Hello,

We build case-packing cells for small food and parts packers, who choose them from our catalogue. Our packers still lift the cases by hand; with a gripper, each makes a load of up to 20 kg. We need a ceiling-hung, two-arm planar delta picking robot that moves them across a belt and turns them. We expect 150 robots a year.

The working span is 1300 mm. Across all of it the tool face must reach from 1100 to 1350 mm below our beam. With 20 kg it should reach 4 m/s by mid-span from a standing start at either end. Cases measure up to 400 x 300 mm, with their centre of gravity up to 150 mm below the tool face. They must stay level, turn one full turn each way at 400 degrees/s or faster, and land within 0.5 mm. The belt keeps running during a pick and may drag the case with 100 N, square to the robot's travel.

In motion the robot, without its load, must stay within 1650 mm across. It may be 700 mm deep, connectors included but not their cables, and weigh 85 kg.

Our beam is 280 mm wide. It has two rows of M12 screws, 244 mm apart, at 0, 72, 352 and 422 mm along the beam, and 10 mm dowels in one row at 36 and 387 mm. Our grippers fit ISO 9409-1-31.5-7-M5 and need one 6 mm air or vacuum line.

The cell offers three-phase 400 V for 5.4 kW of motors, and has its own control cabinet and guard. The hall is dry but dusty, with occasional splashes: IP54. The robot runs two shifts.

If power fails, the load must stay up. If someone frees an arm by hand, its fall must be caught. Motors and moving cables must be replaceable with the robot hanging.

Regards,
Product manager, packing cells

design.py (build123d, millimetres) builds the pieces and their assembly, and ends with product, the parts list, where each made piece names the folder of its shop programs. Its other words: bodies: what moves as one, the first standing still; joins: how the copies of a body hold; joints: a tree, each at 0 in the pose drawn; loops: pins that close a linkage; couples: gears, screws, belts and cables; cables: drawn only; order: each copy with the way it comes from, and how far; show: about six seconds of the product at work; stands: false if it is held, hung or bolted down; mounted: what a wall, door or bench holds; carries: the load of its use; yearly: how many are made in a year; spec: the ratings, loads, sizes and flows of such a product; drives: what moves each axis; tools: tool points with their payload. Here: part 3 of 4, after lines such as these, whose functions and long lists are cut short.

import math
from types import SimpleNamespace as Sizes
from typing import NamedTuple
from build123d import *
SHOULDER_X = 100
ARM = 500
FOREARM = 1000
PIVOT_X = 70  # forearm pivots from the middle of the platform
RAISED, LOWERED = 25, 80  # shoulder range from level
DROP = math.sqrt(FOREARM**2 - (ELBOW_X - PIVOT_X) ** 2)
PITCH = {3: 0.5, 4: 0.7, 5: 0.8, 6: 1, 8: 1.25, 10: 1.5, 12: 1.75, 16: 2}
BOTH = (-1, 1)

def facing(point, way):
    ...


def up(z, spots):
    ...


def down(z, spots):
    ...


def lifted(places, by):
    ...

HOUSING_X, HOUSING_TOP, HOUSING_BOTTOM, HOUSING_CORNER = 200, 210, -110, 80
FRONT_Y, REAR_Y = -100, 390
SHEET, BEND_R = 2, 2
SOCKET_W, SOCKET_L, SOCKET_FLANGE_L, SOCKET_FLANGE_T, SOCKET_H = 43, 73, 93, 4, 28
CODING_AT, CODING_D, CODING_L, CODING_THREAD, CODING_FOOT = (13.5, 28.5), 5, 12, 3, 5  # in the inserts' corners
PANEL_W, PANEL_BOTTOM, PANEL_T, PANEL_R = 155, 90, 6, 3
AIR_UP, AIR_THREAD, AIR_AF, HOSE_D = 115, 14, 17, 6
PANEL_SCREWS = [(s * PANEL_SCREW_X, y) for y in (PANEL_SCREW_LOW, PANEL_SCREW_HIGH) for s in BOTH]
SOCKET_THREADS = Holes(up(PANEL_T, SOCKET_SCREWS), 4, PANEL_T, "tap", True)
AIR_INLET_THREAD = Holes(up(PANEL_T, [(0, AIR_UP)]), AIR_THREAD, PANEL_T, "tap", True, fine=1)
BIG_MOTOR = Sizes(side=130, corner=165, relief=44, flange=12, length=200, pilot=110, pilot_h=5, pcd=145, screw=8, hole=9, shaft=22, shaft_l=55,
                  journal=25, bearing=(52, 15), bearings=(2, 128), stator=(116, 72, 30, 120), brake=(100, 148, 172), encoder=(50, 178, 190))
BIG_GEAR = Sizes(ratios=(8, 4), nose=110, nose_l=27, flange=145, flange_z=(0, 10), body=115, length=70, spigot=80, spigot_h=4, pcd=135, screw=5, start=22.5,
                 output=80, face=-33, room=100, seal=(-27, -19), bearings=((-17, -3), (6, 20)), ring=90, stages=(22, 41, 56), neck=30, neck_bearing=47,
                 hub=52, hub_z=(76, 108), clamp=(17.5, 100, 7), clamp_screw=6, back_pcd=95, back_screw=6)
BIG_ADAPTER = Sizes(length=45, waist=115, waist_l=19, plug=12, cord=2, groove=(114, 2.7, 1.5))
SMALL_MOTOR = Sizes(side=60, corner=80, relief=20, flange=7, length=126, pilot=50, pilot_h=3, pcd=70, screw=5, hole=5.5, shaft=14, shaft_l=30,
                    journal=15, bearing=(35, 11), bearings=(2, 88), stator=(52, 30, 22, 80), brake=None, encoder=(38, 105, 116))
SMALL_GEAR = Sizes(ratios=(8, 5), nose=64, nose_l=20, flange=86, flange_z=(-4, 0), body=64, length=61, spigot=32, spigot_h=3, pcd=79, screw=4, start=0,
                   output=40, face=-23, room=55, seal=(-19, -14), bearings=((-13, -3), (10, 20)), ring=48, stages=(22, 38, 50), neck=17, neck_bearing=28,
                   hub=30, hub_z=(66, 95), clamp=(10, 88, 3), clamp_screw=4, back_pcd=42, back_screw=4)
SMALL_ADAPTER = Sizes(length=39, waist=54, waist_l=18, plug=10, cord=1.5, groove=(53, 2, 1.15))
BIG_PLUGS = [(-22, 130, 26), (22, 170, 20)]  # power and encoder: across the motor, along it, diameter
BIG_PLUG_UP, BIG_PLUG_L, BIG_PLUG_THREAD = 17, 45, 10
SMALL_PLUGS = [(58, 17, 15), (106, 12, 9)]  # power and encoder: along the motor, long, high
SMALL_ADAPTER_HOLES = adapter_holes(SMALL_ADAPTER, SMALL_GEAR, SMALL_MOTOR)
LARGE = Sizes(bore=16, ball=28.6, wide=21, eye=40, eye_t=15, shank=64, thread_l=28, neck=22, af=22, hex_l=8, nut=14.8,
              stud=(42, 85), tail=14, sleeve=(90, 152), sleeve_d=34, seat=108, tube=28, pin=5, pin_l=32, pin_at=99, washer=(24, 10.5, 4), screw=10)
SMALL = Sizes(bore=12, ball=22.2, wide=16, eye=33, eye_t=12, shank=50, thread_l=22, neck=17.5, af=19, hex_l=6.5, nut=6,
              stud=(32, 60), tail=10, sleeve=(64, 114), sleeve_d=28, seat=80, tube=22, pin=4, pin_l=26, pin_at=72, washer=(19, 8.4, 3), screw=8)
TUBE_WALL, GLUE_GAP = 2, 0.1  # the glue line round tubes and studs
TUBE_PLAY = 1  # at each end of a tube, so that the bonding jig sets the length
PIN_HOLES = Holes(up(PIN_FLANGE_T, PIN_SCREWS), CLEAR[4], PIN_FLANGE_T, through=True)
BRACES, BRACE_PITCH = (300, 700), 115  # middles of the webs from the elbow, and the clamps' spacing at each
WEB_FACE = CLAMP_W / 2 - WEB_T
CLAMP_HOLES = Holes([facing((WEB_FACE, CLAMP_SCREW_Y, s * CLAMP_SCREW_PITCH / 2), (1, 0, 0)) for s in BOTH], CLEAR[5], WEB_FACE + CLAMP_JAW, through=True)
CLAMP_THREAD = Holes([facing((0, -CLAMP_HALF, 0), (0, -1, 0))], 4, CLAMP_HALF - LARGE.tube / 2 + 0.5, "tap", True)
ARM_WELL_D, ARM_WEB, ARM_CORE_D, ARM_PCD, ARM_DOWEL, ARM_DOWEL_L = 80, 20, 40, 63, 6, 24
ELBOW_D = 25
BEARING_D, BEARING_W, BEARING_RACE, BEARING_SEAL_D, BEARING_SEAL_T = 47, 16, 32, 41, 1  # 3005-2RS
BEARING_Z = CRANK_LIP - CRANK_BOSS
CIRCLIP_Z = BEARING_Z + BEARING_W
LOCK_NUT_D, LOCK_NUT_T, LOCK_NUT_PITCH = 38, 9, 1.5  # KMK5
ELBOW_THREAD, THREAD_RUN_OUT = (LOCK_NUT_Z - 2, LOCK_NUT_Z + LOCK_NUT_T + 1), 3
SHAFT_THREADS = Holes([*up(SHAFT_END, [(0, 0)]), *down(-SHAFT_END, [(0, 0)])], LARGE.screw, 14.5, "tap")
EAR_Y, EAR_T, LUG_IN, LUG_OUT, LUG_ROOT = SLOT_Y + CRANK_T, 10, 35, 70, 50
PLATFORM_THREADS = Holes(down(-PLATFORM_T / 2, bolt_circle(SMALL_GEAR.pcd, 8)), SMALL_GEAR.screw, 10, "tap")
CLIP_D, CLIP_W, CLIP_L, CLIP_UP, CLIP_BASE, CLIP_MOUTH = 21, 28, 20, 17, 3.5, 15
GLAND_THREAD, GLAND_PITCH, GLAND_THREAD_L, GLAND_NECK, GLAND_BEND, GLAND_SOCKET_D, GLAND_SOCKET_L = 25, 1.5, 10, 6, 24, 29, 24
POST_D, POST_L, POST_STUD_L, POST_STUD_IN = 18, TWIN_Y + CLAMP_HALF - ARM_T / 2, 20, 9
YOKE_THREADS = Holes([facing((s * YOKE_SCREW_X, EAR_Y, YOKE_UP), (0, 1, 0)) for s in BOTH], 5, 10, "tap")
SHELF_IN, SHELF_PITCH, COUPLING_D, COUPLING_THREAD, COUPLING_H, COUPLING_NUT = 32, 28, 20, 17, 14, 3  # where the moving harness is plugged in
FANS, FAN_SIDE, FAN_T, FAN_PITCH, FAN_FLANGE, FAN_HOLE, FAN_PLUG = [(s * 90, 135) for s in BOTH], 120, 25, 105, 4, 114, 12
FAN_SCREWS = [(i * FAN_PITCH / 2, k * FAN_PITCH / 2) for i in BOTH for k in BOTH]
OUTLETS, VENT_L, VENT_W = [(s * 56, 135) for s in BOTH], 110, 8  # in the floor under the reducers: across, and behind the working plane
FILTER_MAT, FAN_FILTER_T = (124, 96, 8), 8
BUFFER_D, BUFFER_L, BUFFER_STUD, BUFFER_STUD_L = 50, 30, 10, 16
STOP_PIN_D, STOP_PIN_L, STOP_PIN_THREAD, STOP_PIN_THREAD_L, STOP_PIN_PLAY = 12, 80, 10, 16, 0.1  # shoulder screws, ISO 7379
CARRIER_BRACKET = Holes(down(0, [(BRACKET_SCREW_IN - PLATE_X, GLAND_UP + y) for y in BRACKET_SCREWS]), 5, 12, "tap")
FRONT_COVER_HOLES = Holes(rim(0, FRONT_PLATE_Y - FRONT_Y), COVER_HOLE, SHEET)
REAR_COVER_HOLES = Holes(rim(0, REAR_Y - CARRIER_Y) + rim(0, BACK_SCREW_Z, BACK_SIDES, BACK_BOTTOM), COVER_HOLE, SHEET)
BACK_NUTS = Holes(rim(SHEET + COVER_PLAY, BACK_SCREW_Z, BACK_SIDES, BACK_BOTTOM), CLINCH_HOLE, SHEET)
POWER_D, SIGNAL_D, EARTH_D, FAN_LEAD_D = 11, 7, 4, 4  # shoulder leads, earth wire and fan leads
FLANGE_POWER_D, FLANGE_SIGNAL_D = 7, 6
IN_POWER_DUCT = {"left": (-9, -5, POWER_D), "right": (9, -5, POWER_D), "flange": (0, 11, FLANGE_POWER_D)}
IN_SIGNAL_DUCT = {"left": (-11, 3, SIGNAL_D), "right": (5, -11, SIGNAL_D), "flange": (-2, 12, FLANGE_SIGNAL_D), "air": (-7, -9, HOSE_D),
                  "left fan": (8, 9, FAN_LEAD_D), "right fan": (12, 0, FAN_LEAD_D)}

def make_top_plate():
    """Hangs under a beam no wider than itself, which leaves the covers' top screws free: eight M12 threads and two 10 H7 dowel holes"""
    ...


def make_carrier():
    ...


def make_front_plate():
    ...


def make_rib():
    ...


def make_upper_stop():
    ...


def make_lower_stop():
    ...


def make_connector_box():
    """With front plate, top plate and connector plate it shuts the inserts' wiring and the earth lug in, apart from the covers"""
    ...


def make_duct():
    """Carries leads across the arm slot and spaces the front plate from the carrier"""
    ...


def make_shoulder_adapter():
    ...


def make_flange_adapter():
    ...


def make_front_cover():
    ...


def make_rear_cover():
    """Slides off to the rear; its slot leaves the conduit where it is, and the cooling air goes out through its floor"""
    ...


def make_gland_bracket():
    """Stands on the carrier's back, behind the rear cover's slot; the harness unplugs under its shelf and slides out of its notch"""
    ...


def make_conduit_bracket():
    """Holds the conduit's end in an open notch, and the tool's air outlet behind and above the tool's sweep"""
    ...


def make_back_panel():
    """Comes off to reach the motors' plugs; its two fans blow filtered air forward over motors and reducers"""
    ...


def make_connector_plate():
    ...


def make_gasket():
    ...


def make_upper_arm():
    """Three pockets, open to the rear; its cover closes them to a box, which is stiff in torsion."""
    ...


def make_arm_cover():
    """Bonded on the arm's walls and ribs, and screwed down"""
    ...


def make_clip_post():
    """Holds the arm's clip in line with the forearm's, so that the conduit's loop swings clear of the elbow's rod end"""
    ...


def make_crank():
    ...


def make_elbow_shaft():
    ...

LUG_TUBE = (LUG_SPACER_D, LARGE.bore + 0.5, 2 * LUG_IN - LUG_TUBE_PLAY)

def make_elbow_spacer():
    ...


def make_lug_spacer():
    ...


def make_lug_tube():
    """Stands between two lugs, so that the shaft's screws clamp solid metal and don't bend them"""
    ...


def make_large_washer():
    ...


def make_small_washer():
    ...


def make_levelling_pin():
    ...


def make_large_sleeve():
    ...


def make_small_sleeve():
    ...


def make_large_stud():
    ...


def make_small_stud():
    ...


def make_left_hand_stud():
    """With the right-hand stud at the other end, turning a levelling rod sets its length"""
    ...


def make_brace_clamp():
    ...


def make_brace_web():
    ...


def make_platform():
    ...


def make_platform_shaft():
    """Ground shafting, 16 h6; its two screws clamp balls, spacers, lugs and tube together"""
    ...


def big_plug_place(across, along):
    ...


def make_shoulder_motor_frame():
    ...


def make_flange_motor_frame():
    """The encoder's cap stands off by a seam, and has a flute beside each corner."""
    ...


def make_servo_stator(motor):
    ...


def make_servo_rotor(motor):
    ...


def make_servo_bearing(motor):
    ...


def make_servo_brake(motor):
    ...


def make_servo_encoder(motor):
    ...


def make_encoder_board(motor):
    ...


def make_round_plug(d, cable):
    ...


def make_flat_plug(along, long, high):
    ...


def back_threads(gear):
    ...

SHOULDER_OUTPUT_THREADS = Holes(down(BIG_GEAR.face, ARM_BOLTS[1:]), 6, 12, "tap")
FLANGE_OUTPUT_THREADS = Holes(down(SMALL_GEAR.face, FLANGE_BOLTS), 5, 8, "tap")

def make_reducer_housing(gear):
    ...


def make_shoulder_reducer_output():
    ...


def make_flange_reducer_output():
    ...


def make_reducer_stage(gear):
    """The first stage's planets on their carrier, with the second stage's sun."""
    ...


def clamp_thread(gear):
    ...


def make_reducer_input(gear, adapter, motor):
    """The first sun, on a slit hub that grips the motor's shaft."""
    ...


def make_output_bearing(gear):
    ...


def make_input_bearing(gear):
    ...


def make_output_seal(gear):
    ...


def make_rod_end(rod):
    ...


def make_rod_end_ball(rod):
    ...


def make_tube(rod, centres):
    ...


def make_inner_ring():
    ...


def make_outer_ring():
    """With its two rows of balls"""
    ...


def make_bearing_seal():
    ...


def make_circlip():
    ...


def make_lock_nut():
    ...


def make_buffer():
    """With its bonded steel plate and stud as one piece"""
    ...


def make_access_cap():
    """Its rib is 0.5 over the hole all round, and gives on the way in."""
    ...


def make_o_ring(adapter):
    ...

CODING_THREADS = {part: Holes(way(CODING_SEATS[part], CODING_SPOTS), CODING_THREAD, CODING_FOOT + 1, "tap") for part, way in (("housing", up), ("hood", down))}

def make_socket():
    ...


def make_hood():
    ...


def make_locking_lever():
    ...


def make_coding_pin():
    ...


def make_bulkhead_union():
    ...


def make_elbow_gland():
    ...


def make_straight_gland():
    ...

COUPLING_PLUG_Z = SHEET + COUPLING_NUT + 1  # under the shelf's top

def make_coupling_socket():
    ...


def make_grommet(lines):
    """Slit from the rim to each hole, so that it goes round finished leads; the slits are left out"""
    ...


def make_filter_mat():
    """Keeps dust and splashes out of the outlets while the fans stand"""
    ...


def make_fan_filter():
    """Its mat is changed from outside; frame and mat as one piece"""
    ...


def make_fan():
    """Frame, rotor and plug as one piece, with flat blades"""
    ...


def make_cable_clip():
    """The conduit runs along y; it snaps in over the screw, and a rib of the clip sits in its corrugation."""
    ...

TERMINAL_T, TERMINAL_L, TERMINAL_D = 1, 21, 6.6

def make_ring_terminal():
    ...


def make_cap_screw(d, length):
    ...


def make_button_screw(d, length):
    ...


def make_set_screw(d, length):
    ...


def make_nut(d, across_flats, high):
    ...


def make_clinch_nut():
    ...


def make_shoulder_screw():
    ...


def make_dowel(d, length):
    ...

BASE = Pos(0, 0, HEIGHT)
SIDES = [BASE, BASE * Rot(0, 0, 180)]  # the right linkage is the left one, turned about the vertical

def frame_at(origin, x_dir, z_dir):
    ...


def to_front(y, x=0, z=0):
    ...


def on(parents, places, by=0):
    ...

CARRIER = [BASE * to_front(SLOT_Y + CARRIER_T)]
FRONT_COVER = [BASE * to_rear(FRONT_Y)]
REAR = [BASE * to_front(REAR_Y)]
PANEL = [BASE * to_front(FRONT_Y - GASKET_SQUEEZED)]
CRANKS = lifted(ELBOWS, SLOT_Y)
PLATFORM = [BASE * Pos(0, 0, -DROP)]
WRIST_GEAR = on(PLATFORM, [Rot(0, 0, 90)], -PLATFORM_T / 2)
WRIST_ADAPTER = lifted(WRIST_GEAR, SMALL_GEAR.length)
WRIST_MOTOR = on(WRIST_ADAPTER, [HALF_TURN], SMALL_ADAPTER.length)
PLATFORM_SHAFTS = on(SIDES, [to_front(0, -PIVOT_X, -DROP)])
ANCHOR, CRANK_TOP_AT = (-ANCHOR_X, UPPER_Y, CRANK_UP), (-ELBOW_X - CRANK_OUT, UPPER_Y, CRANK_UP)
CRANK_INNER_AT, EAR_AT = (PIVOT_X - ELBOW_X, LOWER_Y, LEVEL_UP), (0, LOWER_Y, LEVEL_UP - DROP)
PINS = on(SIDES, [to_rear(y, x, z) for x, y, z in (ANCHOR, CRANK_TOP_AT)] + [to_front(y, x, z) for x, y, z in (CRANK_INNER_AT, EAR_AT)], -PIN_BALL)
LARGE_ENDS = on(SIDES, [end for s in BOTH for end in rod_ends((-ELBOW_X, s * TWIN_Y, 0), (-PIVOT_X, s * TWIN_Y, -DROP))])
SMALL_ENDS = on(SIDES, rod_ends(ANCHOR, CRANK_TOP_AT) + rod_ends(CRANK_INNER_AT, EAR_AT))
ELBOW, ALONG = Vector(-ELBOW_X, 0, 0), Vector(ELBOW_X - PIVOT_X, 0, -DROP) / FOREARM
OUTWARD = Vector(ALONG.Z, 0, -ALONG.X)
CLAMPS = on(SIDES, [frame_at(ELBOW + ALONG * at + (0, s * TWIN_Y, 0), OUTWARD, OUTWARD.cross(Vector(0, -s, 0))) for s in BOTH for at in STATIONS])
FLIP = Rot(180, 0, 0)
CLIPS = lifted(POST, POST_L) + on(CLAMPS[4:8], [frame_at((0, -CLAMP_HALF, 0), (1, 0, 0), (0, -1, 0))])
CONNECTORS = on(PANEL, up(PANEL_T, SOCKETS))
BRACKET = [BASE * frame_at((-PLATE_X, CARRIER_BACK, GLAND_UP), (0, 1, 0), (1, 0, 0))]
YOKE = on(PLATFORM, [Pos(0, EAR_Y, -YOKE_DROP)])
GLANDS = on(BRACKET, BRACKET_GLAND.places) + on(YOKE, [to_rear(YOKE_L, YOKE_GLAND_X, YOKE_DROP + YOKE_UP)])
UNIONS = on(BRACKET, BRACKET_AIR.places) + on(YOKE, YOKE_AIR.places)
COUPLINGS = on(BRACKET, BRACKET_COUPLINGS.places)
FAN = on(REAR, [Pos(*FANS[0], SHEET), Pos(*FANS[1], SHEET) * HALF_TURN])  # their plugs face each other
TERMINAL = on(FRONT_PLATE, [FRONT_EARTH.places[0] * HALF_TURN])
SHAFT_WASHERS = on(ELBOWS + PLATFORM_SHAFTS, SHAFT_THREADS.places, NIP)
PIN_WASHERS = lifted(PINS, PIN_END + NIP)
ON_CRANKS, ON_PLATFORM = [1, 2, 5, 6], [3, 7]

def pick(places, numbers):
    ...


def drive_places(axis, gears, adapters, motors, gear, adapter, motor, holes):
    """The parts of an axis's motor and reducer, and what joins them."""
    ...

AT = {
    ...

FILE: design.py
    "Crank bearing seal": on(CRANKS, [Pos(0, 0, BEARING_SEAL_T / 2), Pos(0, 0, BEARING_W - 1.5 * BEARING_SEAL_T)], BEARING_Z),
    "Circlip": lifted(CRANKS, CIRCLIP_Z),
    "Levelling pin": PINS,
    "Pin screw": on(pick(PINS, [0, 3, 4, 7]), PIN_HOLES.places),
    "Crank pin screw": on(pick(PINS, ON_CRANKS), PIN_HOLES.places),
    "Forearm tube": LARGE_ENDS[::2],
    "Large sleeve": LARGE_ENDS,
    "Large stud": LARGE_ENDS,
    "Large cross pin": on(LARGE_ENDS, [facing((0, -LARGE.pin_l / 2, LARGE.pin_at), (0, 1, 0))]),
    "Large jam nut": on(LARGE_ENDS, [Rot(0, 0, 30)], LARGE.shank),
    "Large rod end": LARGE_ENDS,
    "Large ball": LARGE_ENDS,
    "Upper levelling tube": SMALL_ENDS[::4],
    "Lower levelling tube": SMALL_ENDS[2::4],
    "Small sleeve": SMALL_ENDS,
    "Small cross pin": on(SMALL_ENDS, [facing((0, -SMALL.pin_l / 2, SMALL.pin_at), (0, 1, 0))]),
    "Small stud": SMALL_ENDS[::2],
    "Small jam nut": lifted(SMALL_ENDS[::2], SMALL.shank),
    "Small rod end": SMALL_ENDS[::2],
    "Small ball": SMALL_ENDS[::2],
    "Left-hand stud": SMALL_ENDS[1::2],
    "Left-hand jam nut": lifted(SMALL_ENDS[1::2], SMALL.shank),
    "Left-hand rod end": SMALL_ENDS[1::2],
    "Left-hand ball": SMALL_ENDS[1::2],
    "Large washer": SHAFT_WASHERS[:4],
    "Elbow screw": lifted(SHAFT_WASHERS[:4], LARGE.washer[2]),
    "Black large washer": SHAFT_WASHERS[4:],
    "Platform screw": lifted(SHAFT_WASHERS[4:], LARGE.washer[2]),
    "Small washer": pick(PIN_WASHERS, [0, 1, 2, 4, 5, 6]),
    "Rod screw": lifted(pick(PIN_WASHERS, [0, 1, 2, 4, 5, 6]), SMALL.washer[2]),
    "Black small washer": pick(PIN_WASHERS, ON_PLATFORM),
    "Ear screw": lifted(pick(PIN_WASHERS, ON_PLATFORM), SMALL.washer[2]),
    "Brace clamp": CLAMPS,
    "Clamp set screw": on(CLAMPS[:4] + CLAMPS[8:], CLAMP_THREAD.places),
    "Brace screw": on(CLAMPS, [place * Pos(0, 0, -CLAMP_HOLES.depth) * FLIP for place in CLAMP_HOLES.places]),

    "Brace web": on(SIDES, [frame_at(ELBOW + ALONG * at + OUTWARD * WEB_FACE, ALONG, OUTWARD) for at in BRACES]),
    "Platform": PLATFORM,
    "Platform shaft": PLATFORM_SHAFTS,
    "Lug spacer": on(PLATFORM_SHAFTS, [Pos(), FLIP], LUG_OUT),
    "Lug tube": lifted(PLATFORM_SHAFTS, -LUG_TUBE[2] / 2),
    **drive_places("Flange", WRIST_GEAR, WRIST_ADAPTER, WRIST_MOTOR, SMALL_GEAR, SMALL_ADAPTER, SMALL_MOTOR, SMALL_ADAPTER_HOLES),
    "Flange reducer output": WRIST_GEAR,
    "Flange reducer screw": on(PLATFORM, PLATFORM_THREADS.places, -SMALL_GEAR.flange_z[0]),
    "Flange power plug": WRIST_MOTOR,
    "Flange encoder plug": WRIST_MOTOR,
    "Conduit bracket": YOKE,
    "Conduit bracket screw": on(PLATFORM, YOKE_THREADS.places, SHEET),
    "Platform gland": GLANDS[1:],
    "Cable clip": CLIPS,
    "Clip screw": lifted(CLIPS, CLIP_BASE),
    "Earth terminal": TERMINAL,
    "Earth screw": lifted(TERMINAL, TERMINAL_T),
    "Front cover": FRONT_COVER,
    "Rear cover": REAR,
    "Back panel": REAR,
    "Cover screw": on(FRONT_COVER, FRONT_COVER_HOLES.places) + on(REAR, REAR_COVER_HOLES.places[:11]),
    "Back panel screw": on(REAR, REAR_COVER_HOLES.places[11:]),
    "Clinch nut": on(REAR, [place * FLIP for place in BACK_NUTS.places], SHEET),
    "Filter mat": [BASE * Pos(x, y, HOUSING_BOTTOM + SHEET) * Rot(0, 0, 90) for x, y in OUTLETS],
    "Fan filter": on(FAN, [FLIP], SHEET),
    "Fan": FAN,
    "Fan screw": on(FAN, down(-SHEET - FAN_FILTER_T, FAN_SCREWS)),
    "Fan nut": on(FAN, up(FAN_FLANGE, FAN_SCREWS)),
    "Gland bracket": BRACKET,
    "Bracket screw": on(CARRIER, CARRIER_BRACKET.places, SHEET),
    "Cable gland": GLANDS[:1],
    "Gland nut": on(GLANDS, [FLIP], SHEET),
    "Air union": UNIONS,
    "Union nut": on(UNIONS, [FLIP], SHEET),
    "Power coupling socket": COUPLINGS[:1],
    "Encoder coupling socket": COUPLINGS[1:],
    "Coupling nut": on(COUPLINGS, [FLIP], SHEET),
    "Power coupling plug": on(COUPLINGS[:1], [FLIP], COUPLING_PLUG_Z),
    "Encoder coupling plug": on(COUPLINGS[1:], [FLIP], COUPLING_PLUG_Z),
    "Gasket": [BASE * to_front(FRONT_Y)],
    "Connector plate": PANEL,
    "Connector plate screw": on(PANEL, up(PANEL_T, PANEL_SCREWS)),
    "Connector housing": CONNECTORS,
    "Connector hood": CONNECTORS,
    "Connector lever": CONNECTORS,
    "Connector screw": on(PANEL, SOCKET_THREADS.places, SOCKET_FLANGE_T),
    "Coding pin": [connector * CODING_THREADS[part].places[k] for part, corners in (("housing", (0, 1)), ("hood", (1, 0)))
                   for connector, k in zip(CONNECTORS, corners)],  # in the wrong housing, a hood's pin meets the housing's
    "Air inlet": on(PANEL, [AIR_INLET_THREAD.places[0] * Rot(0, 0, 30)]),
}


def placed(name, piece):
    return [place * piece for place in AT[name]]


if __name__ == "__main__":
    assembly = Compound(children=[
        *placed("Top plate", make_top_plate()),  # Top plate
        *placed("Drive carrier", make_carrier()),  # Drive carrier
        *placed("Rib", make_rib()),  # Rib
        *placed("Front plate", make_front_plate()),  # Front plate
        *placed("Cable duct", make_duct()),  # Cable duct
        *placed("Buffer", make_buffer()),  # Buffer
        *placed("Upper stop block", make_upper_stop()),  # Upper stop block
        *placed("Lower stop block", make_lower_stop()),  # Lower stop block
        *placed("Connector box", make_connector_box()),  # Connector box
        *placed("Power grommet", make_grommet(IN_POWER_DUCT)),  # Power grommet
        *placed("Signal grommet", make_grommet(IN_SIGNAL_DUCT)),  # Signal grommet
        *placed("Access cap", make_access_cap()),  # Access cap
        *placed("Upper arm", make_upper_arm()),  # Upper arm
        *placed("Arm cover", make_arm_cover()),  # Arm cover
        *placed("Clip post", make_clip_post()),  # Clip post
        *placed("Elbow shaft", make_elbow_shaft()),  # Elbow shaft
        *placed("Elbow spacer", make_elbow_spacer()),  # Elbow spacer
        *placed("Lock nut", make_lock_nut()),  # Lock nut
        *placed("Bell crank", make_crank()),  # Bell crank
        *placed("Crank bearing inner", make_inner_ring()),  # Crank bearing inner
        *placed("Crank bearing outer", make_outer_ring()),  # Crank bearing outer
        *placed("Crank bearing seal", make_bearing_seal()),  # Crank bearing seal
        *placed("Circlip", make_circlip()),  # Circlip
        *placed("Levelling pin", make_levelling_pin()),  # Levelling pin
        *placed("Large sleeve", make_large_sleeve()),  # Large sleeve
        *placed("Large stud", make_large_stud()),  # Large stud
        *placed("Small sleeve", make_small_sleeve()),  # Small sleeve
        *placed("Small stud", make_small_stud()),  # Small stud
        *placed("Left-hand stud", make_left_hand_stud()),  # Left-hand stud
        *placed("Large washer", make_large_washer()),  # Large washer
        *placed("Black large washer", make_large_washer()),  # Black large washer
        *placed("Small washer", make_small_washer()),  # Small washer
        *placed("Black small washer", make_small_washer()),  # Black small washer
        *placed("Brace clamp", make_brace_clamp()),  # Brace clamp
        *placed("Brace web", make_brace_web()),  # Brace web
        *placed("Platform", make_platform()),  # Platform
        *placed("Platform shaft", make_platform_shaft()),  # Platform shaft
        *placed("Lug spacer", make_lug_spacer()),  # Lug spacer
        *placed("Lug tube", make_lug_tube()),  # Lug tube
        *placed("Front cover", make_front_cover()),  # Front cover
        *placed("Rear cover", make_rear_cover()),  # Rear cover
        *placed("Back panel", make_back_panel()),  # Back panel
        *placed("Gasket", make_gasket()),  # Gasket
        *placed("Connector plate", make_connector_plate()),  # Connector plate
        *placed("Connector housing", make_socket()),  # Connector housing
        *placed("Connector hood", make_hood()),  # Connector hood
        *placed("Connector lever", make_locking_lever()),  # Connector lever
        *placed("Coding pin", make_coding_pin()),  # Coding pin
        *placed("Air inlet", make_bulkhead_union()),  # Air inlet
        *placed("Air union", make_bulkhead_union()),  # Air union
        *placed("Cable gland", make_elbow_gland()),  # Cable gland
        *placed("Platform gland", make_straight_gland()),  # Platform gland
        *placed("Power coupling socket", make_coupling_socket()),  # Power coupling socket
        *placed("Encoder coupling socket", make_coupling_socket()),  # Encoder coupling socket
        *placed("Power coupling plug", make_round_plug(COUPLING_D, FLANGE_POWER_D)),  # Power coupling plug
        *placed("Encoder coupling plug", make_round_plug(COUPLING_D, FLANGE_SIGNAL_D)),  # Encoder coupling plug
        *placed("Filter mat", make_filter_mat()),  # Filter mat
        *placed("Fan filter", make_fan_filter()),  # Fan filter
        *placed("Fan", make_fan()),  # Fan
        *placed("Gland bracket", make_gland_bracket()),  # Gland bracket
        *placed("Conduit bracket", make_conduit_bracket()),  # Conduit bracket
        *placed("Cable clip", make_cable_clip()),  # Cable clip
        *placed("Earth terminal", make_ring_terminal()),  # Earth terminal
        *placed("Clinch nut", make_clinch_nut()),  # Clinch nut
        *placed("Shoulder reducer housing", make_reducer_housing(BIG_GEAR)),  # Shoulder reducer housing
        *placed("Shoulder reducer output", make_shoulder_reducer_output()),  # Shoulder reducer output
        *placed("Shoulder reducer stage", make_reducer_stage(BIG_GEAR)),  # Shoulder reducer stage
        *placed("Shoulder reducer input", make_reducer_input(BIG_GEAR, BIG_ADAPTER, BIG_MOTOR)),  # Shoulder reducer input
        *placed("Shoulder reducer output bearing", make_output_bearing(BIG_GEAR)),  # Shoulder reducer output bearing
        *placed("Shoulder reducer input bearing", make_input_bearing(BIG_GEAR)),  # Shoulder reducer input bearing
        *placed("Shoulder reducer seal", make_output_seal(BIG_GEAR)),  # Shoulder reducer seal
        *placed("Shoulder adapter", make_shoulder_adapter()),  # Shoulder adapter
        *placed("Shoulder O-ring", make_o_ring(BIG_ADAPTER)),  # Shoulder O-ring
        *placed("Shoulder motor frame", make_shoulder_motor_frame()),  # Shoulder motor frame
        *placed("Shoulder motor stator", make_servo_stator(BIG_MOTOR)),  # Shoulder motor stator
        *placed("Shoulder motor rotor", make_servo_rotor(BIG_MOTOR)),  # Shoulder motor rotor
        *placed("Shoulder motor bearing", make_servo_bearing(BIG_MOTOR)),  # Shoulder motor bearing
        *placed("Shoulder motor encoder", make_servo_encoder(BIG_MOTOR)),  # Shoulder motor encoder
        *placed("Shoulder motor brake", make_servo_brake(BIG_MOTOR)),  # Shoulder motor brake
        *placed("Shoulder encoder board", make_encoder_board(BIG_MOTOR)),  # Shoulder encoder board
        *placed("Flange reducer housing", make_reducer_housing(SMALL_GEAR)),  # Flange reducer housing
        *placed("Flange reducer output", make_flange_reducer_output()),  # Flange reducer output
        *placed("Flange reducer stage", make_reducer_stage(SMALL_GEAR)),  # Flange reducer stage
        *placed("Flange reducer input", make_reducer_input(SMALL_GEAR, SMALL_ADAPTER, SMALL_MOTOR)),  # Flange reducer input
        *placed("Flange reducer output bearing", make_output_bearing(SMALL_GEAR)),  # Flange reducer output bearing
        *placed("Flange reducer input bearing", make_input_bearing(SMALL_GEAR)),  # Flange reducer input bearing
        *placed("Flange reducer seal", make_output_seal(SMALL_GEAR)),  # Flange reducer seal
        *placed("Flange adapter", make_flange_adapter()),  # Flange adapter
        *placed("Flange O-ring", make_o_ring(SMALL_ADAPTER)),  # Flange O-ring
        *placed("Flange motor frame", make_flange_motor_frame()),  # Flange motor frame
        *placed("Flange motor stator", make_servo_stator(SMALL_MOTOR)),  # Flange motor stator
        *placed("Flange motor rotor", make_servo_rotor(SMALL_MOTOR)),  # Flange motor rotor
        *placed("Flange motor bearing", make_servo_bearing(SMALL_MOTOR)),  # Flange motor bearing
        *placed("Flange motor encoder", make_servo_encoder(SMALL_MOTOR)),  # Flange motor encoder
        *placed("Flange encoder board", make_encoder_board(SMALL_MOTOR)),  # Flange encoder board
        *placed("Shoulder power plug", make_round_plug(BIG_PLUGS[0][2], POWER_D)),  # Shoulder power plug
        *placed("Shoulder encoder plug", make_round_plug(BIG_PLUGS[1][2], SIGNAL_D)),  # Shoulder encoder plug
        *placed("Flange power plug", make_flat_plug(*SMALL_PLUGS[0])),  # Flange power plug
        *placed("Flange encoder plug", make_flat_plug(*SMALL_PLUGS[1])),  # Flange encoder plug
        *placed("Forearm tube", make_tube(LARGE, FOREARM)),  # Forearm tube
        *placed("Upper levelling tube", make_tube(SMALL, ARM)),  # Upper levelling tube
        *placed("Lower levelling tube", make_tube(SMALL, FOREARM)),  # Lower levelling tube
        *placed("Large rod end", make_rod_end(LARGE)),  # Large rod end
        *placed("Large ball", make_rod_end_ball(LARGE)),  # Large ball
        *placed("Large jam nut", make_nut(LARGE.bore, 24, LARGE.nut)),  # Large jam nut
        *placed("Small rod end", make_rod_end(SMALL)),  # Small rod end
        *placed("Small ball", make_rod_end_ball(SMALL)),  # Small ball
        *placed("Small jam nut", make_nut(SMALL.bore, 18, SMALL.nut)),  # Small jam nut
        *placed("Left-hand rod end", make_rod_end(SMALL)),  # Left-hand rod end
        *placed("Left-hand ball", make_rod_end_ball(SMALL)),  # Left-hand ball
        *placed("Left-hand jam nut", make_nut(SMALL.bore, 18, SMALL.nut)),  # Left-hand jam nut
        *placed("Gland nut", make_nut(GLAND_THREAD, 30, 3.5)),  # Gland nut
        *placed("Union nut", make_nut(AIR_THREAD, AIR_AF, 4)),  # Union nut
        *placed("Coupling nut", make_nut(COUPLING_THREAD, 21, COUPLING_NUT)),  # Coupling nut
        *placed("Fan nut", make_nut(4, 7, 5)),  # Fan nut
        *placed("Stop pin", make_shoulder_screw()),  # Stop pin
        *placed("Clamp set screw", make_set_screw(4, 5)),  # Clamp set screw
        *placed("Post stud", make_set_screw(4, POST_STUD_L)),  # Post stud
        *placed("Carrier screw", make_cap_screw(10, 35)),  # Carrier screw
        *placed("Top screw", make_cap_screw(6, 35)),  # Top screw
        *placed("Rib screw", make_cap_screw(6, 30)),  # Rib screw
        *placed("Bracket screw", make_cap_screw(5, 12)),  # Bracket screw
        *placed("Conduit bracket screw", make_cap_screw(5, 10)),  # Conduit bracket screw
        *placed("Box screw", make_cap_screw(4, 16)),  # Box screw
        *placed("Fan screw", make_button_screw(4, 20)),  # Fan screw
        *placed("Access plug", make_set_screw(10, 10)),  # Access plug
        *placed("Shoulder reducer screw", make_cap_screw(5, 20)),  # Shoulder reducer screw
        *placed("Shoulder adapter screw", make_cap_screw(6, 45)),  # Shoulder adapter screw
        *placed("Shoulder motor screw", make_cap_screw(8, 30)),  # Shoulder motor screw
        *placed("Shoulder clamp screw", make_cap_screw(6, 20)),  # Shoulder clamp screw
        *placed("Arm screw", make_cap_screw(6, 30)),  # Arm screw
        *placed("Pin screw", make_cap_screw(4, 12)),  # Pin screw
        *placed("Crank pin screw", make_cap_screw(4, 16)),  # Crank pin screw
        *placed("Brace screw", make_cap_screw(5, 30)),  # Brace screw
        *placed("Flange reducer screw", make_cap_screw(4, 12)),  # Flange reducer screw
        *placed("Flange adapter screw", make_cap_screw(4, 40)),  # Flange adapter screw
        *placed("Flange motor screw", make_cap_screw(5, 20)),  # Flange motor screw
        *placed("Flange clamp screw", make_cap_screw(4, 12)),  # Flange clamp screw
        *placed("Connector screw", make_cap_screw(4, 10)),  # Connector screw
        *placed("Elbow screw", make_button_screw(10, 16)),  # Elbow screw
        *placed("Platform screw", make_button_screw(10, 16)),  # Platform screw
        *placed("Rod screw", make_button_screw(8, 12)),  # Rod screw
        *placed("Ear screw", make_button_screw(8, 12)),  # Ear screw
        *placed("Cover screw", make_button_screw(5, 12)),  # Cover screw
        *placed("Back panel screw", make_button_screw(5, 8)),  # Back panel screw
        *placed("Connector plate screw", make_button_screw(5, 16)),  # Connector plate screw
        *placed("Clip screw", make_button_screw(4, 8)),  # Clip screw
        *placed("Arm cover screw", make_button_screw(4, 12)),  # Arm cover screw
        *placed("Earth screw", make_button_screw(5, 10)),  # Earth screw
        *placed("Shoulder adapter plug", make_set_screw(12, 10)),  # Shoulder adapter plug
        *placed("Flange adapter plug", make_set_screw(10, 8)),  # Flange adapter plug
        *placed("Carrier dowel", make_dowel(8, 24)),  # Carrier dowel
        *placed("Arm dowel", make_dowel(ARM_DOWEL, ARM_DOWEL_L)),  # Arm dowel
        *placed("Large cross pin", make_dowel(5, 32)),  # Large cross pin
        *placed("Small cross pin", make_dowel(4, 26)),  # Small cross pin
    ])

# ================================================================ the pieces
ALLOY, SHEET_ALLOY, STAINLESS, SHAFT_STEEL = "aluminium 6061-T6", "aluminium 5052-H32", "stainless steel 303", "alloy steel 42CrMo4"
DARK, COVER_GREY, BLACK, CARBON = "#3a3a3c anodised aluminium", "#434345 paint", "#2b2b2d paint", "#4b4c4e plastic"


def made(folder, material=ALLOY, finish=DARK, threads=()):
    return {"folder": folder, "material": material, "finish": finish, **({"threads": list(threads)} if threads else {})}


def bought(name, material, finish, grams, threads=()):
    return {"bought": name, "material": material, "finish": finish, "grams": grams, **({"threads": list(threads)} if threads else {})}


def standard(name, finish="stainless steel"):
    return {"bought": name, "finish": finish}


def thread(d, pitch, start, end, male=False, place=Pos(), hand="right"):
    ends = [list((place * Pos(0, 0, z)).position) for z in (start, end)]
    return {"male": male, "d": d, "pitch": pitch, "hand": hand, "from": ends[0], "to": ends[1]}


def tapped(holes):
    return [thread(holes.d, holes.pitch, 0, -holes.depth, place=place) for place in holes.places]


def drive_pieces(axis, reducer, servo, gear, output_threads, sockets, grams):
    housing, output, stage, hub, bearing, frame, stator, rotor, small = grams
    return {
        f"{axis} reducer housing": bought(reducer, "steel", "steel", housing, tapped(back_threads(gear))),
        f"{axis} reducer output": bought(reducer, "steel", "steel", output, tapped(output_threads)),
        f"{axis} reducer stage": bought(reducer, "steel", "steel", stage),
        f"{axis} reducer input": bought(reducer, "steel", "steel", hub, tapped(clamp_thread(gear))),
        f"{axis} reducer output bearing": bought(reducer, "bearing steel", "chrome", bearing),
        f"{axis} reducer input bearing": bought(reducer, "bearing steel", "chrome", small),
        f"{axis} reducer seal": bought(reducer, "rubber NBR", "black rubber", small // 4),
        f"{axis} motor frame": bought(servo, "aluminium", BLACK, frame, sockets),
        f"{axis} motor stator": bought(servo, "electrical steel", "copper", stator),
        f"{axis} motor rotor": bought(servo, "steel", "steel", rotor),
        f"{axis} motor bearing": bought(servo, "bearing steel", "chrome", small),
        f"{axis} motor encoder": bought(servo, "aluminium", "aluminium", small // 2),
        f"{axis} encoder board": bought(servo, "FR4", "green plastic", 8),
    }


def rod_end_pieces(end, ball, rod, hand, grams):
    name = f"female rod end M{rod.bore}, {hand}-hand, bore {rod.bore}, eye {rod.eye}, PTFE-lined"
    return {end: bought(name, "zinc steel", "zinc steel", grams[0], [thread(rod.bore, PITCH[rod.bore], rod.shank, rod.shank - rod.thread_l, hand=hand)]),
            ball: bought(name, "bearing steel", "chrome", grams[1])}


def carbon_tube(rod, centres):
    length, bore = centres - 2 * (rod.seat + TUBE_PLAY), rod.tube - 2 * TUBE_WALL
    return bought(f"carbon fibre tube {rod.tube} x {bore} x {length}, roll-wrapped, ground to h9", "carbon fibre", CARBON,
                  round(math.pi / 4 * (rod.tube**2 - bore**2) * length * 1.55e-3))


SHOULDER_REDUCER = "planetary reducer size 110, flange output on taper roller bearings, two stages, 32 to 1, 270 N m, 450 N m peak"
ENCODER = "23 bit battery-less multi-turn absolute encoder"
SHOULDER_SERVO = f"AC servo motor 130 frame, 400 V 2.5 kW, 3000 rpm, 8 N m, 24 V brake 12 N m, at least 12 A shorted, PTC thermal protector, {ENCODER}, IP65"
FLANGE_REDUCER = "planetary reducer size 64, ISO 9409 flange output on taper roller bearings, 125 N m tilting, two stages, 40 to 1, 50 N m, 80 N m peak"
FLANGE_SERVO = f"AC servo motor 60 frame, 400 W, 3000 rpm, 1.27 N m, {ENCODER}, with its plugs, IP65"
CRANK_BEARING = "double-row angular contact ball bearing 3005-2RS, 25 x 47 x 16, sealed on both sides, greased for life"
# The power insert has 18 poles of 500 V 16 A and the signal insert 42 of 250 V 10 A; both are drawn alike
CONNECTOR = "heavy-duty connector size 10B, IP65, 500 V 16 A"
BIG_SOCKETS = [thread(d - 3, 1, 0, BIG_PLUG_THREAD, True, big_plug_place(across, along)) for across, along, d in BIG_PLUGS]
BULKHEAD_UNION = bought("push-in bulkhead union, 6 mm tube, M14 x 1, 10 bar", "brass", BLACK, 22, [thread(AIR_THREAD, 1, 0, -PANEL_T - 6, True)])
GLAND_THREADS = [thread(GLAND_THREAD, GLAND_PITCH, 0, -GLAND_THREAD_L, True)]


def coupling_pieces(line, poles):
    return {f"{line} coupling socket": bought(f"panel socket M17, keyed, {poles}, moulded on its lead, IP67", "zinc", "nickel", 35,
                                              [thread(COUPLING_THREAD, 1, 0, -COUPLING_PLUG_Z - BIG_PLUG_THREAD, True)]),
            f"{line} coupling plug": bought(f"cable plug M17, keyed, {poles}, IP67", "zinc", "nickel", 55,
                                            [thread(COUPLING_THREAD, 1, 0, BIG_PLUG_THREAD + 1)])}


PIECES = {
    "Top plate": made("top_plate"),
    "Drive carrier": made("drive_carrier"),
    "Rib": made("rib"),
    "Front plate": made("front_plate"),
    "Cable duct": made("cable_duct"),
    "Connector box": made("connector_box"),
    "Upper stop block": made("upper_stop_block"),
    "Lower stop block": made("lower_stop_block"),
    "Shoulder adapter": made("shoulder_adapter", finish="aluminium"),
    "Flange adapter": made("flange_adapter"),
    "Upper arm": made("upper_arm"),
    "Arm cover": made("arm_cover"),
    "Clip post": made("clip_post"),
    "Bell crank": made("bell_crank"),
    "Elbow shaft": made("elbow_shaft", SHAFT_STEEL, "nickel", [thread(ELBOW_D, LOCK_NUT_PITCH, *ELBOW_THREAD, True), *tapped(SHAFT_THREADS)]),
    "Elbow spacer": made("elbow_spacer", STAINLESS, "stainless steel"),
    "Lug spacer": made("lug_spacer", STAINLESS, "stainless steel"),
    "Lug tube": made("lug_tube"),
    "Levelling pin": made("levelling_pin", STAINLESS, "stainless steel"),
    "Large washer": made("large_washer", STAINLESS, "stainless steel"),
    "Black large washer": made("black_large_washer", "steel C45", "blackened steel"),
    "Small washer": made("small_washer", STAINLESS, "stainless steel"),
    "Black small washer": made("black_small_washer", "steel C45", "blackened steel"),
    "Large sleeve": made("large_sleeve"),
    "Small sleeve": made("small_sleeve"),
    "Large stud": made("large_stud", SHAFT_STEEL, "blackened steel"),
    "Small stud": made("small_stud", SHAFT_STEEL, "blackened steel"),
    "Left-hand stud": made("left_hand_stud", SHAFT_STEEL, "blackened steel"),
    "Brace clamp": made("brace_clamp"),
    "Brace web": made("brace_web"),
    "Platform": made("platform"),
    "Platform shaft": made("platform_shaft", "hardened shaft steel", "blackened steel"),
    "Front cover": made("front_cover", SHEET_ALLOY, COVER_GREY),
    "Rear cover": made("rear_cover", SHEET_ALLOY, COVER_GREY),
    "Back panel": made("back_panel", SHEET_ALLOY, COVER_GREY),
    "Gland bracket": made("gland_bracket", SHEET_ALLOY, COVER_GREY),
    "Conduit bracket": made("conduit_bracket", SHEET_ALLOY, COVER_GREY),
    "Connector plate": made("connector_plate"),
    "Gasket": made("gasket", "rubber EPDM", "black rubber"),
    **drive_pieces("Shoulder", SHOULDER_REDUCER, SHOULDER_SERVO, BIG_GEAR, SHOULDER_OUTPUT_THREADS, BIG_SOCKETS,
                   (2300, 1900, 330, 380, 260, 1500, 3300, 1900, 120)),
    "Shoulder motor brake": bought(SHOULDER_SERVO, "steel", "zinc steel", 900),
    "Shoulder power plug": bought("servo power plug M23, keyed, 6 poles, 630 V 28 A", "zinc", "nickel", 110,
                                  [thread(BIG_PLUGS[0][2] - 3, 1, 0, BIG_PLUG_THREAD + 1)]),
    "Shoulder encoder plug": bought("servo signal plug M17, keyed, 8 poles", "zinc", "nickel", 55, [thread(BIG_PLUGS[1][2] - 3, 1, 0, BIG_PLUG_THREAD + 1)]),
    **drive_pieces("Flange", FLANGE_REDUCER, FLANGE_SERVO, SMALL_GEAR, FLANGE_OUTPUT_THREADS, (), (700, 470, 60, 110, 60, 330, 560, 290, 40)),
    "Flange power plug": bought(FLANGE_SERVO, "PBT", "black plastic", 12),
    "Flange encoder plug": bought(FLANGE_SERVO, "PBT", "black plastic", 6),
    **rod_end_pieces("Large rod end", "Large ball", LARGE, "right", (160, 53)),
    **rod_end_pieces("Small rod end", "Small ball", SMALL, "right", (88, 26)),
    **rod_end_pieces("Left-hand rod end", "Left-hand ball", SMALL, "left", (88, 26)),
    "Forearm tube": carbon_tube(LARGE, FOREARM),
    "Upper levelling tube": carbon_tube(SMALL, ARM),
    "Lower levelling tube": carbon_tube(SMALL, FOREARM),
    "Crank bearing inner": bought(CRANK_BEARING, "bearing steel", "steel", 32),
    "Crank bearing outer": bought(CRANK_BEARING, "bearing steel", "steel", 70),
    "Crank bearing seal": bought(CRANK_BEARING, "rubber NBR", "black rubber", 1),
    "Circlip": bought("bore circlip DIN 472 47 x 1.75, groove 49.5 x 1.85", "spring steel", "zinc steel", 6.5),
    "Lock nut": bought("bearing lock nut KMK5, M25 x 1.5, 38 x 9, with locking insert and set screw", "steel", "zinc steel", 35,
                       [thread(ELBOW_D, LOCK_NUT_PITCH, 0, LOCK_NUT_T)]),
    "Buffer": bought("stop buffer 50 x 30, polyurethane 95 Shore A on a steel plate, stud M10 x 16", "TPU", "#b5301f plastic", 100,
                     [thread(BUFFER_STUD, PITCH[BUFFER_STUD], 0, -BUFFER_STUD_L, True)]),
    "Stop pin": bought("shoulder screw 12 x 80, M10, ISO 7379, 12.9", "steel, class 12.9", "blackened steel", 93,
                       [thread(STOP_PIN_THREAD, PITCH[STOP_PIN_THREAD], -STOP_PIN_L - 3, -STOP_PIN_L - STOP_PIN_THREAD_L, True)]),
    "Power grommet": bought("split multi-hole grommet for a 40 mm bore, 3 leads, IP65", "rubber EPDM", "black rubber", 20),
    "Signal grommet": bought("split multi-hole grommet for a 40 mm bore, 6 leads, IP65", "rubber EPDM", "black rubber", 22),
    "Access cap": bought("snap-in hole plug 80 mm, flat head 86, panel 4", "LDPE", "black plastic", 10),
    "Clamp set screw": bought("set screw M4 x 5 with nylon tip", "stainless steel", "stainless steel", 0.4, [thread(4, PITCH[4], 0, -5, True)]),
    "Fan": bought("axial fan 120 x 120 x 25, 24 V 8 W, 190 m3/h, IP55, with keyed two-pole plug", "PBT", "black plastic", 172),
    "Fan filter": bought("fan filter 120 x 120 x 8, frame with G3 mat, holes 105 square, IP54", "ABS", "black plastic", 28),
    "Fan nut": standard("ISO10511 M4", "zinc steel"),
    "Shoulder O-ring": {"bought": "ORING 114x2"},
    "Flange O-ring": {"bought": "ORING 53x1.5"},
    "Connector housing": bought(CONNECTOR + ", bulkhead housing with insert", "aluminium", "#4a4a4c paint", 150, tapped(CODING_THREADS["housing"])),
    "Connector hood": bought(CONNECTOR + ", top-entry hood with insert", "aluminium", "#5a5a5c paint", 190, tapped(CODING_THREADS["hood"])),
    "Connector lever": bought("locking lever, spring clip for size 10B", "stainless steel", "#6c6c6e plastic", 30),
    "Coding pin": bought("coding pin M3 for 10B inserts", "zinc steel", "zinc steel", 2, [thread(CODING_THREAD, PITCH[CODING_THREAD], 0, -CODING_FOOT, True)]),
    "Air inlet": BULKHEAD_UNION,
    "Air union": BULKHEAD_UNION,
    "Union nut": bought("hex lock nut M14x1, 17 across flats, 4 high", "brass", "nickel", 3.3, [thread(AIR_THREAD, 1, 0, 4)]),
    "Cable gland": bought("45 degree conduit gland NW17, M25 x 1.5, with strain relief, IP66", "PA6", "black plastic", 26, GLAND_THREADS),
    "Platform gland": bought("straight conduit gland NW17, M25 x 1.5, with strain relief, IP66", "PA6", "black plastic", 15, GLAND_THREADS),
    "Gland nut": bought("hex lock nut M25x1.5, 30 across flats, 3.5 high", "brass", "nickel", 8, [thread(GLAND_THREAD, GLAND_PITCH, 0, 3.5)]),
    **coupling_pieces("Power", "4 poles, 630 V 9 A"),
    **coupling_pieces("Encoder", "8 poles"),
    "Coupling nut": bought("hex lock nut M17x1, 21 across flats, 3 high", "brass", "nickel", 3.8, [thread(COUPLING_THREAD, 1, 0, COUPLING_NUT)]),
    "Filter mat": bought("filter mat 124 x 96 x 8, G3, for IP54 vents, self-adhesive rim", "foam", "grey felt", 4),
    "Cable clip": bought("snap-in clip for corrugated conduit NW17, with holding rib, M4", "PA6", "black plastic", 6),
    "Earth terminal": bought("tubular copper cable lug, 4 mm2, M5", "copper", "tin", 1.6),
    "Left-hand jam nut": bought("thin nut M12 left-hand, DIN 439", "steel", "zinc steel", 8,
                                [thread(SMALL.bore, PITCH[SMALL.bore], 0, SMALL.nut, hand="left")]),
    "Small jam nut": standard("ISO4035 M12", "zinc steel"),
    "Large jam nut": standard("ISO4032 M16", "zinc steel"),
    "Clinch nut": standard("CLINCH M5", "zinc steel"),
    "Carrier screw": standard("ISO4762 M10x35", "blackened steel"),
    "Top screw": standard("ISO4762 M6x35", "blackened steel"),
    "Rib screw": standard("ISO4762 M6x30", "blackened steel"),
    "Bracket screw": standard("ISO4762 M5x12", "blackened steel"),
    "Conduit bracket screw": standard("ISO4762 M5x10", "blackened steel"),
    "Box screw": standard("ISO4762 M4x16", "blackened steel"),
    "Fan screw": standard("ISO7380 M4x20"),
    "Access plug": standard("ISO4026 M10x10", "blackened steel"),
    "Shoulder reducer screw": standard("ISO4762 M5x20", "blackened steel"),
    "Shoulder adapter screw": standard("ISO4762 M6x45", "blackened steel"),
    "Shoulder motor screw": standard("ISO4762 M8x30", "blackened steel"),
    "Shoulder clamp screw": standard("ISO4762 M6x20", "blackened steel"),
    "Arm screw": standard("ISO4762 M6x30", "blackened steel"),
    "Pin screw": standard("ISO4762 M4x12"),
    "Crank pin screw": standard("ISO4762 M4x16"),
    "Brace screw": standard("ISO4762 M5x30", "blackened steel"),
    "Flange reducer screw": standard("ISO4762 M4x12", "blackened steel"),
    "Flange adapter screw": standard("ISO4762 M4x40", "blackened steel"),
    "Flange motor screw": standard("ISO4762 M5x20"),
    "Flange clamp screw": standard("ISO4762 M4x12", "blackened steel"),
    "Connector screw": standard("ISO4762 M4x10", "blackened steel"),
    "Elbow screw": standard("ISO7380 M10x16"),
    "Platform screw": standard("ISO7380 M10x16", "blackened steel"),
    "Rod screw": standard("ISO7380 M8x12"),
    "Ear screw": standard("ISO7380 M8x12", "blackened steel"),
    "Cover screw": standard("ISO7380 M5x12"),
    "Back panel screw": standard("ISO7380 M5x8"),
    "Connector plate screw": standard("ISO7380 M5x16"),
    "Clip screw": standard("ISO7380 M4x8", "blackened steel"),
    "Post stud": standard("ISO4026 M4x20", "blackened steel"),
    "Arm cover screw": standard("ISO7380 M4x12", "blackened steel"),
    "Earth screw": standard("ISO7380 M5x10"),
    "Shoulder adapter plug": standard("ISO4026 M12x10", "blackened steel"),
    "Flange adapter plug": standard("ISO4026 M10x8", "blackened steel"),
    "Carrier dowel": standard("ISO2338 8x24", "steel"),
    "Arm dowel": bought("hardened dowel pin 6 m6 x 24, steel, ISO 8734", "hardened steel", "steel", 5.3),
    "Large cross pin": standard("ISO2338 5x32"),
    "Small cross pin": standard("ISO2338 4x26"),
}


def copies(name, *numbers):
    return [f"{name}-{k}" for k in numbers or range(1, len(AT[name]) + 1)]


def share(side, *names):
    """The left (0) or right (1) half of the copies of these pieces."""
    return [copy for name in names for copy in copies(name)[side * len(AT[name]) // 2:(side + 1) * len(AT[name]) // 2]]


def four(name, k):
    """The k-th set of four copies, counted from 1."""
    return copies(name, *range(4 * k - 3, 4 * k + 1))


def every(*names):
    return [copy for name in names for copy in copies(name)]

# ================================================================ what moves as one
def levelling_rod(k):
    """Rods 1 to 4: left upper, left lower, right upper, right lower."""
    tube = f"{'Upper' if k % 2 else 'Lower'} levelling tube-{(k + 1) // 2}"
    ends = [f"{name}-{k}" for name in ("Small stud", "Small jam nut", "Small rod end", "Left-hand stud", "Left-hand jam nut", "Left-hand rod end")]
    return [tube, *ends, *copies("Small sleeve", 2 * k - 1, 2 * k), *copies("Small cross pin", 2 * k - 1, 2 * k)]


NAMES = ("left", "right")
BODIES = {"frame": ["Top plate-1"]}
for side, name in enumerate(NAMES):
    n = side + 1
    BODIES[f"{name} arm"] = [
        *share(side, "Upper arm", "Arm cover", "Arm cover screw", "Arm screw", "Arm dowel", "Shoulder reducer output", "Elbow shaft", "Elbow spacer",
               "Lock nut", "Crank bearing inner", "Large washer", "Elbow screw"),
        *copies("Large ball", 4 * n - 3, 4 * n - 1)]
    BODIES[f"{name} stage"] = share(side, "Shoulder reducer stage")
    BODIES[f"{name} rotor"] = share(side, "Shoulder motor rotor", "Shoulder reducer input", "Shoulder clamp screw")
    BODIES[f"{name} crank"] = [
        *share(side, "Bell crank", "Crank bearing outer", "Crank bearing seal", "Circlip", "Crank pin screw"),
        *copies("Levelling pin", 4 * n - 2, 4 * n - 1), *copies("Small washer", 3 * n - 1, 3 * n), *copies("Rod screw", 3 * n - 1, 3 * n),
        f"Left-hand ball-{2 * n - 1}", f"Small ball-{2 * n}"]
    BODIES[f"{name} forearm"] = share(side, "Forearm tube", "Large sleeve", "Large stud", "Large cross pin", "Large jam nut", "Large rod end",
                                      "Brace clamp", "Brace screw", "Brace web")
    BODIES[f"{name} upper rod"], BODIES[f"{name} lower rod"] = levelling_rod(2 * n - 1), levelling_rod(2 * n)
BODIES["left arm"] += ["Clip post-1", "Post stud-1", "Cable clip-1", "Clip screw-1"]
BODIES["left forearm"] += copies("Cable clip")[1:] + copies("Clip screw")[1:] + copies("Clamp set screw")[:4]
BODIES["right forearm"] += copies("Clamp set screw")[4:]
BODIES["flange"] = every("Flange reducer output")
BODIES["flange stage"] = every("Flange reducer stage")
BODIES["flange rotor"] = every("Flange motor rotor", "Flange reducer input", "Flange clamp screw")
TURNING = BODIES["flange"] + BODIES["flange stage"] + BODIES["flange rotor"]
BODIES["platform"] = [
    *every("Platform", "Platform shaft", "Lug spacer", "Lug tube", "Black large washer", "Platform screw", "Black small washer", "Ear screw"),
    *[copy for copy in every(*[name for name in AT if name.startswith("Flange")]) if copy not in TURNING],
    *copies("Large ball", 2, 4, 6, 8), *copies("Left-hand ball", 2, 4), *copies("Levelling pin", 4, 8), *four("Pin screw", 2), *four("Pin screw", 4),
    *every("Conduit bracket", "Conduit bracket screw", "Platform gland"), "Gland nut-2", "Air union-2", "Union nut-2"]

# Studs, tubes and arm covers are bonded with epoxy on grit-blasted faces, the tubes in a two-pin jig that holds each pair to one length within 0.1.
# Each cross pin is pressed in while its stud's epoxy is wet.
# Every screw on a moving link goes in with medium thread locker; the brace screws get 1 N m, which grips the tubes and doesn't crush them.
# Plugs and the earth screw go in with thread sealant; adapters, ducts and the connector box are set with flange sealant.
JOINS = [
    *[[f"Large stud-{k}", f"Large sleeve-{k}", "glue"] for k in range(1, 9)],
    *[[f"{hand} stud-{k}", f"Small sleeve-{2 * k - first}", "glue"] for k in range(1, 5) for hand, first in (("Small", 1), ("Left-hand", 0))],
    *[[f"Large sleeve-{k}", f"Forearm tube-{(k + 1) // 2}", "glue"] for k in range(1, 9)],
    *[[f"Small sleeve-{k}", levelling_rod((k + 1) // 2)[0], "glue"] for k in range(1, 9)],
    *[[f"{size} cross pin-{k}", f"{size} sleeve-{k}", "press"] for size in ("Large", "Small") for k in range(1, 9)],
    *[[f"Brace clamp-{k}", f"Forearm tube-{(k + 3) // 4}", "clamp"] for k in range(1, 17)],
    *[[f"Crank bearing outer-{k}", f"Bell crank-{k}", "press"] for k in (1, 2)],
    *[[f"Crank bearing inner-{k}", f"Elbow shaft-{k}", "press"] for k in (1, 2)],
    *[[f"Arm cover-{k}", f"Upper arm-{k}", "glue"] for k in (1, 2)],
    *[[f"Circlip-{k}", f"Bell crank-{k}", "snap"] for k in (1, 2)],
    *[[f"Carrier dowel-{k}", "Drive carrier-1", "press"] for k in (1, 2)],
    *[[grommet, "Drive carrier-1", "press"] for grommet in every("Power grommet", "Signal grommet")],
    *[[cap, "Front plate-1", "snap"] for cap in copies("Access cap")],
    # Each arm's dowel slips into the reducer's output, and is short enough for the arm to come off it within the slot
    *[[f"Arm dowel-{k}", f"Upper arm-{k}", "press"] for k in (1, 2)],
    *[[f"{axis} reducer input-{k}", f"{axis} motor rotor-{k}", "clamp"] for axis, k in (("Shoulder", 1), ("Shoulder", 2), ("Flange", 1))],
    *[[nut, "Back panel-1", "press"] for nut in copies("Clinch nut")],
    *[[mat, "Rear cover-1", "glue"] for mat in copies("Filter mat")],
    *[[f"Connector lever-{k}", f"Connector {part}-{k}", "snap"] for part in ("housing", "hood") for k in (1, 2)],
]


# ================================================================ joints; a positive shoulder angle lowers the arm
def world(point, side=0):
    return list((SIDES[side] * Pos(point)).position)


def hinge(name, parent, child, at, axis, span=None):
    return {"name": name, "type": "hinge", "on": parent, "moves": child, "at": at, "axis": axis, **({"range": span} if span else {})}


def gearing(joint, parent, name, at, axis, part, k, gear):
    """The two fast shafts of a reducer, and how they follow its output."""
    first, second = gear.ratios
    JOINTS.extend(hinge(f"{name} {shaft}", parent, f"{name} {shaft}", at, axis) for shaft in ("stage", "rotor"))
    COUPLES.append({"follows": f"{name} stage", "drive": joint, "ratio": second,
                    "between": [f"{part} reducer stage-{k}", f"{part} reducer output-{k}"], "unit": True})
    COUPLES.append({"follows": f"{name} rotor", "drive": f"{name} stage", "ratio": first,
                    "between": [f"{part} reducer input-{k}", f"{part} reducer stage-{k}"], "unit": True})


# The controller also keeps the tool within 650 of the middle. The buffers lie beyond the shoulders' range, and the robot runs behind the cell's guard.
JOINTS, LOOPS, COUPLES = [], [], []
ACROSS, UPRIGHT = [0, 1, 0], [0, 0, 1]
for side, name in enumerate(NAMES):
    shoulder, lowering = world((-SHOULDER_X, 0, 0), side), [0, BOTH[side], 0]
    JOINTS += [
        hinge(f"{name} shoulder", "frame", f"{name} arm", shoulder, lowering, [-RAISED, LOWERED]),
        hinge(f"{name} elbow", f"{name} arm", f"{name} forearm", world(ELBOW, side), ACROSS),
        hinge(f"{name} crank", f"{name} arm", f"{name} crank", world(ELBOW, side), ACROSS),
        hinge(f"{name} anchor", "frame", f"{name} upper rod", world(ANCHOR, side), ACROSS),
        hinge(f"{name} crank pin", f"{name} crank", f"{name} lower rod", world(CRANK_INNER_AT, side), ACROSS),
    ]
    LOOPS += [
        {"between": [f"{name} upper rod", f"{name} crank"], "at": world(CRANK_TOP_AT, side), "axis": ACROSS},
        {"between": [f"{name} lower rod", "platform"], "at": world(EAR_AT, side), "axis": ACROSS},
    ]
    gearing(f"{name} shoulder", "frame", name, shoulder, lowering, "Shoulder", side + 1, BIG_GEAR)
TOOL_POINT = list((WRIST_GEAR[0] * Pos(0, 0, SMALL_GEAR.face)).position)
JOINTS += [hinge("platform pivot", "left forearm", "platform", world((-PIVOT_X, 0, -DROP)), ACROSS),
           hinge("flange", "platform", "flange", TOOL_POINT, UPRIGHT, [-360, 360])]
LOOPS.append({"between": ["right forearm", "platform"], "at": world((PIVOT_X, 0, -DROP)), "axis": ACROSS})
gearing("flange", "platform", "flange", TOOL_POINT, UPRIGHT, "Flange", 1, SMALL_GEAR)


def pose(x, depth, turn):
    """The three axes for the platform's pivots at x, so deep under the shoulders."""
    angles = {"flange": turn}
    for side, name in zip(BOTH, NAMES):
        out = side * x + PIVOT_X - SHOULDER_X
        reach = math.hypot(out, depth)
        angles[f"{name} shoulder"] = round(math.degrees(math.atan2(depth, out) - math.acos((ARM**2 + reach**2 - FOREARM**2) / (2 * ARM * reach))), 1)
    return angles


# ================================================================ order of assembly
FROM_FRONT, FROM_REAR, FROM_ABOVE, FROM_BELOW = [0, -1, 0], [0, 1, 0], [0, 0, 1], [0, 0, -1]


def put(names, way, travel):
    return [{"put": names, "from": [round(v, 4) for v in way], "travel": travel}]


def fit(names, travel=40, sign=1):
    """Each copy comes along its own axis; those that come the same way go in one step."""
    ways = {}
    for copy in names:
        name, _, k = copy.rpartition("-")
        ways.setdefault(tuple(round(sign * v, 4) + 0.0 for v in Plane(AT[name][int(k) - 1]).z_dir), []).append(copy)
    return [step for way, together in ways.items() for step in put(together, way, travel)]


def group(name, steps, way, travel):
    return [{"group": name, "steps": steps}, *put([f"@{name}"], way, travel)]


def start(name):
    return [{"put": [name]}]


def rod_end_steps(sleeve_copy, stud_copy, pin_copy, nut, end, ball):
    """An end is built and locked first, and then bonded to its tube."""
    steps = [*start(sleeve_copy), *fit([stud_copy], 30, -1), *fit([pin_copy]), *fit([nut], 50, -1), {**fit([end], 35, -1)[0], "put": [end, ball]}]
    return group(f"end with {sleeve_copy}", steps, fit([sleeve_copy], sign=-1)[0]["from"], 60)


def forearm_rod_steps(k):
    steps = start(f"Forearm tube-{k}")
    inward = Plane(AT["Forearm tube"][k - 1]).z_dir
    for clamp, way in zip(pick(four("Brace clamp", k), [1, 0, 2, 3]), (-inward, -inward, inward, inward)):
        steps += put([clamp], way, 300)
    for e in (2 * k - 1, 2 * k):
        steps += rod_end_steps(*[f"Large {part}-{e}" for part in ("sleeve", "stud", "cross pin", "jam nut", "rod end", "ball")])
    return steps


def levelling_rod_steps(k):
    steps = start(levelling_rod(k)[0])
    for e, hand in ((2 * k - 1, "Small"), (2 * k, "Left-hand")):
        steps += rod_end_steps(f"Small sleeve-{e}", f"{hand} stud-{k}", f"Small cross pin-{e}", f"{hand} jam nut-{k}", f"{hand} rod end-{k}",
                               f"{hand} ball-{k}")
    return steps


def unit(name, side=None):
    names = [piece for piece, entry in PIECES.items() if entry.get("bought") == name]
    return every(*names) if side is None else share(side, *names)


def motor_steps(axis, servo, side, way):
    own = (lambda name: every(f"{axis} {name}")) if side is None else (lambda name: share(side, f"{axis} {name}"))
    return [*fit(own("adapter"), 70), *fit(own("adapter screw"), 50), *fit(own("O-ring")), *put(unit(servo, side), way, 70), *fit(own("motor screw")),
            *fit(own("clamp screw"), 90), *fit(own("adapter plug"))]


def crank_steps(n):
    bearing = {**fit([f"Crank bearing outer-{n}"])[0], "put": unit(CRANK_BEARING, n - 1)}
    return [*start(f"Bell crank-{n}"), bearing, *fit([f"Circlip-{n}"]), *fit(copies("Levelling pin", 4 * n - 2, 4 * n - 1)),
            *fit(share(n - 1, "Crank pin screw"))]


def arm_steps(n):
    """The dowel is pressed in from the rear until it meets a flat anvil that stands in the arm's well."""
    return [*start(f"Upper arm-{n}"), *fit([f"Arm dowel-{n}"]), *fit([f"Arm cover-{n}"]), *fit(share(n - 1, "Arm cover screw"))]


def retain(k):
    return fit([f"Small washer-{k}"], 8) + fit([f"Rod screw-{k}"], 16)


ORDER = [
    *start("Drive carrier-1"), *fit(every("Carrier dowel")), *put(every("Rib"), FROM_REAR, 40), *fit(every("Rib screw")),
    *put(every("Top plate"), FROM_ABOVE, 40), *fit(every("Carrier screw"), 60), *fit(copies("Top screw")[:6], 60),
    *put(unit(SHOULDER_REDUCER, 0), FROM_REAR, 60), *put(unit(SHOULDER_REDUCER, 1), FROM_REAR, 60), *fit(every("Shoulder reducer screw")),
    *motor_steps("Shoulder", SHOULDER_SERVO, 0, FROM_REAR), *motor_steps("Shoulder", SHOULDER_SERVO, 1, FROM_REAR),
    *group("left upper arm", arm_steps(1), FROM_FRONT, 60), *group("right upper arm", arm_steps(2), FROM_FRONT, 60),
    *fit(every("Arm screw"), 60),
    *fit(["Levelling pin-5"]), *fit(four("Pin screw", 3)), *group("right upper rod", levelling_rod_steps(3), FROM_FRONT, 40), *retain(4),
    *fit(every("Cable duct")),
    *group("front plate", [*start("Front plate-1"), *fit(every("Connector box")), *fit(every("Box screw")), *fit(["Levelling pin-1"]),
                           *fit(four("Pin screw", 1)), *group("left upper rod", levelling_rod_steps(1), FROM_REAR, 40), *retain(1)], FROM_FRONT, 130),
    *fit(every("Access cap")), *fit(every("Access plug")), *fit(copies("Top screw")[6:], 60),
    *[step for k, side in enumerate(BOTH, 1)
      for step in group(f"upper stop {k}", [*start(f"Upper stop block-{k}"), *fit([f"Buffer-{k}"])], [side, 0, 0], 140)],
    *group("lower stop", [*start("Lower stop block-1"), *fit(copies("Buffer", 3, 4))], FROM_BELOW, 70), *fit(every("Stop pin"), 110),
    *fit(every("Elbow shaft"), 130, -1), *fit(copies("Elbow spacer", 1, 3), 80),
    *group("left crank", crank_steps(1), FROM_FRONT, 100), *group("right crank", crank_steps(2), FROM_REAR, 100),
    *fit(copies("Elbow spacer", 2, 4), 50), *fit(every("Lock nut")), *retain(2), *retain(5),
    *group("left rear rod", forearm_rod_steps(2), FROM_REAR, 40), *group("right rear rod", forearm_rod_steps(3), FROM_REAR, 40),
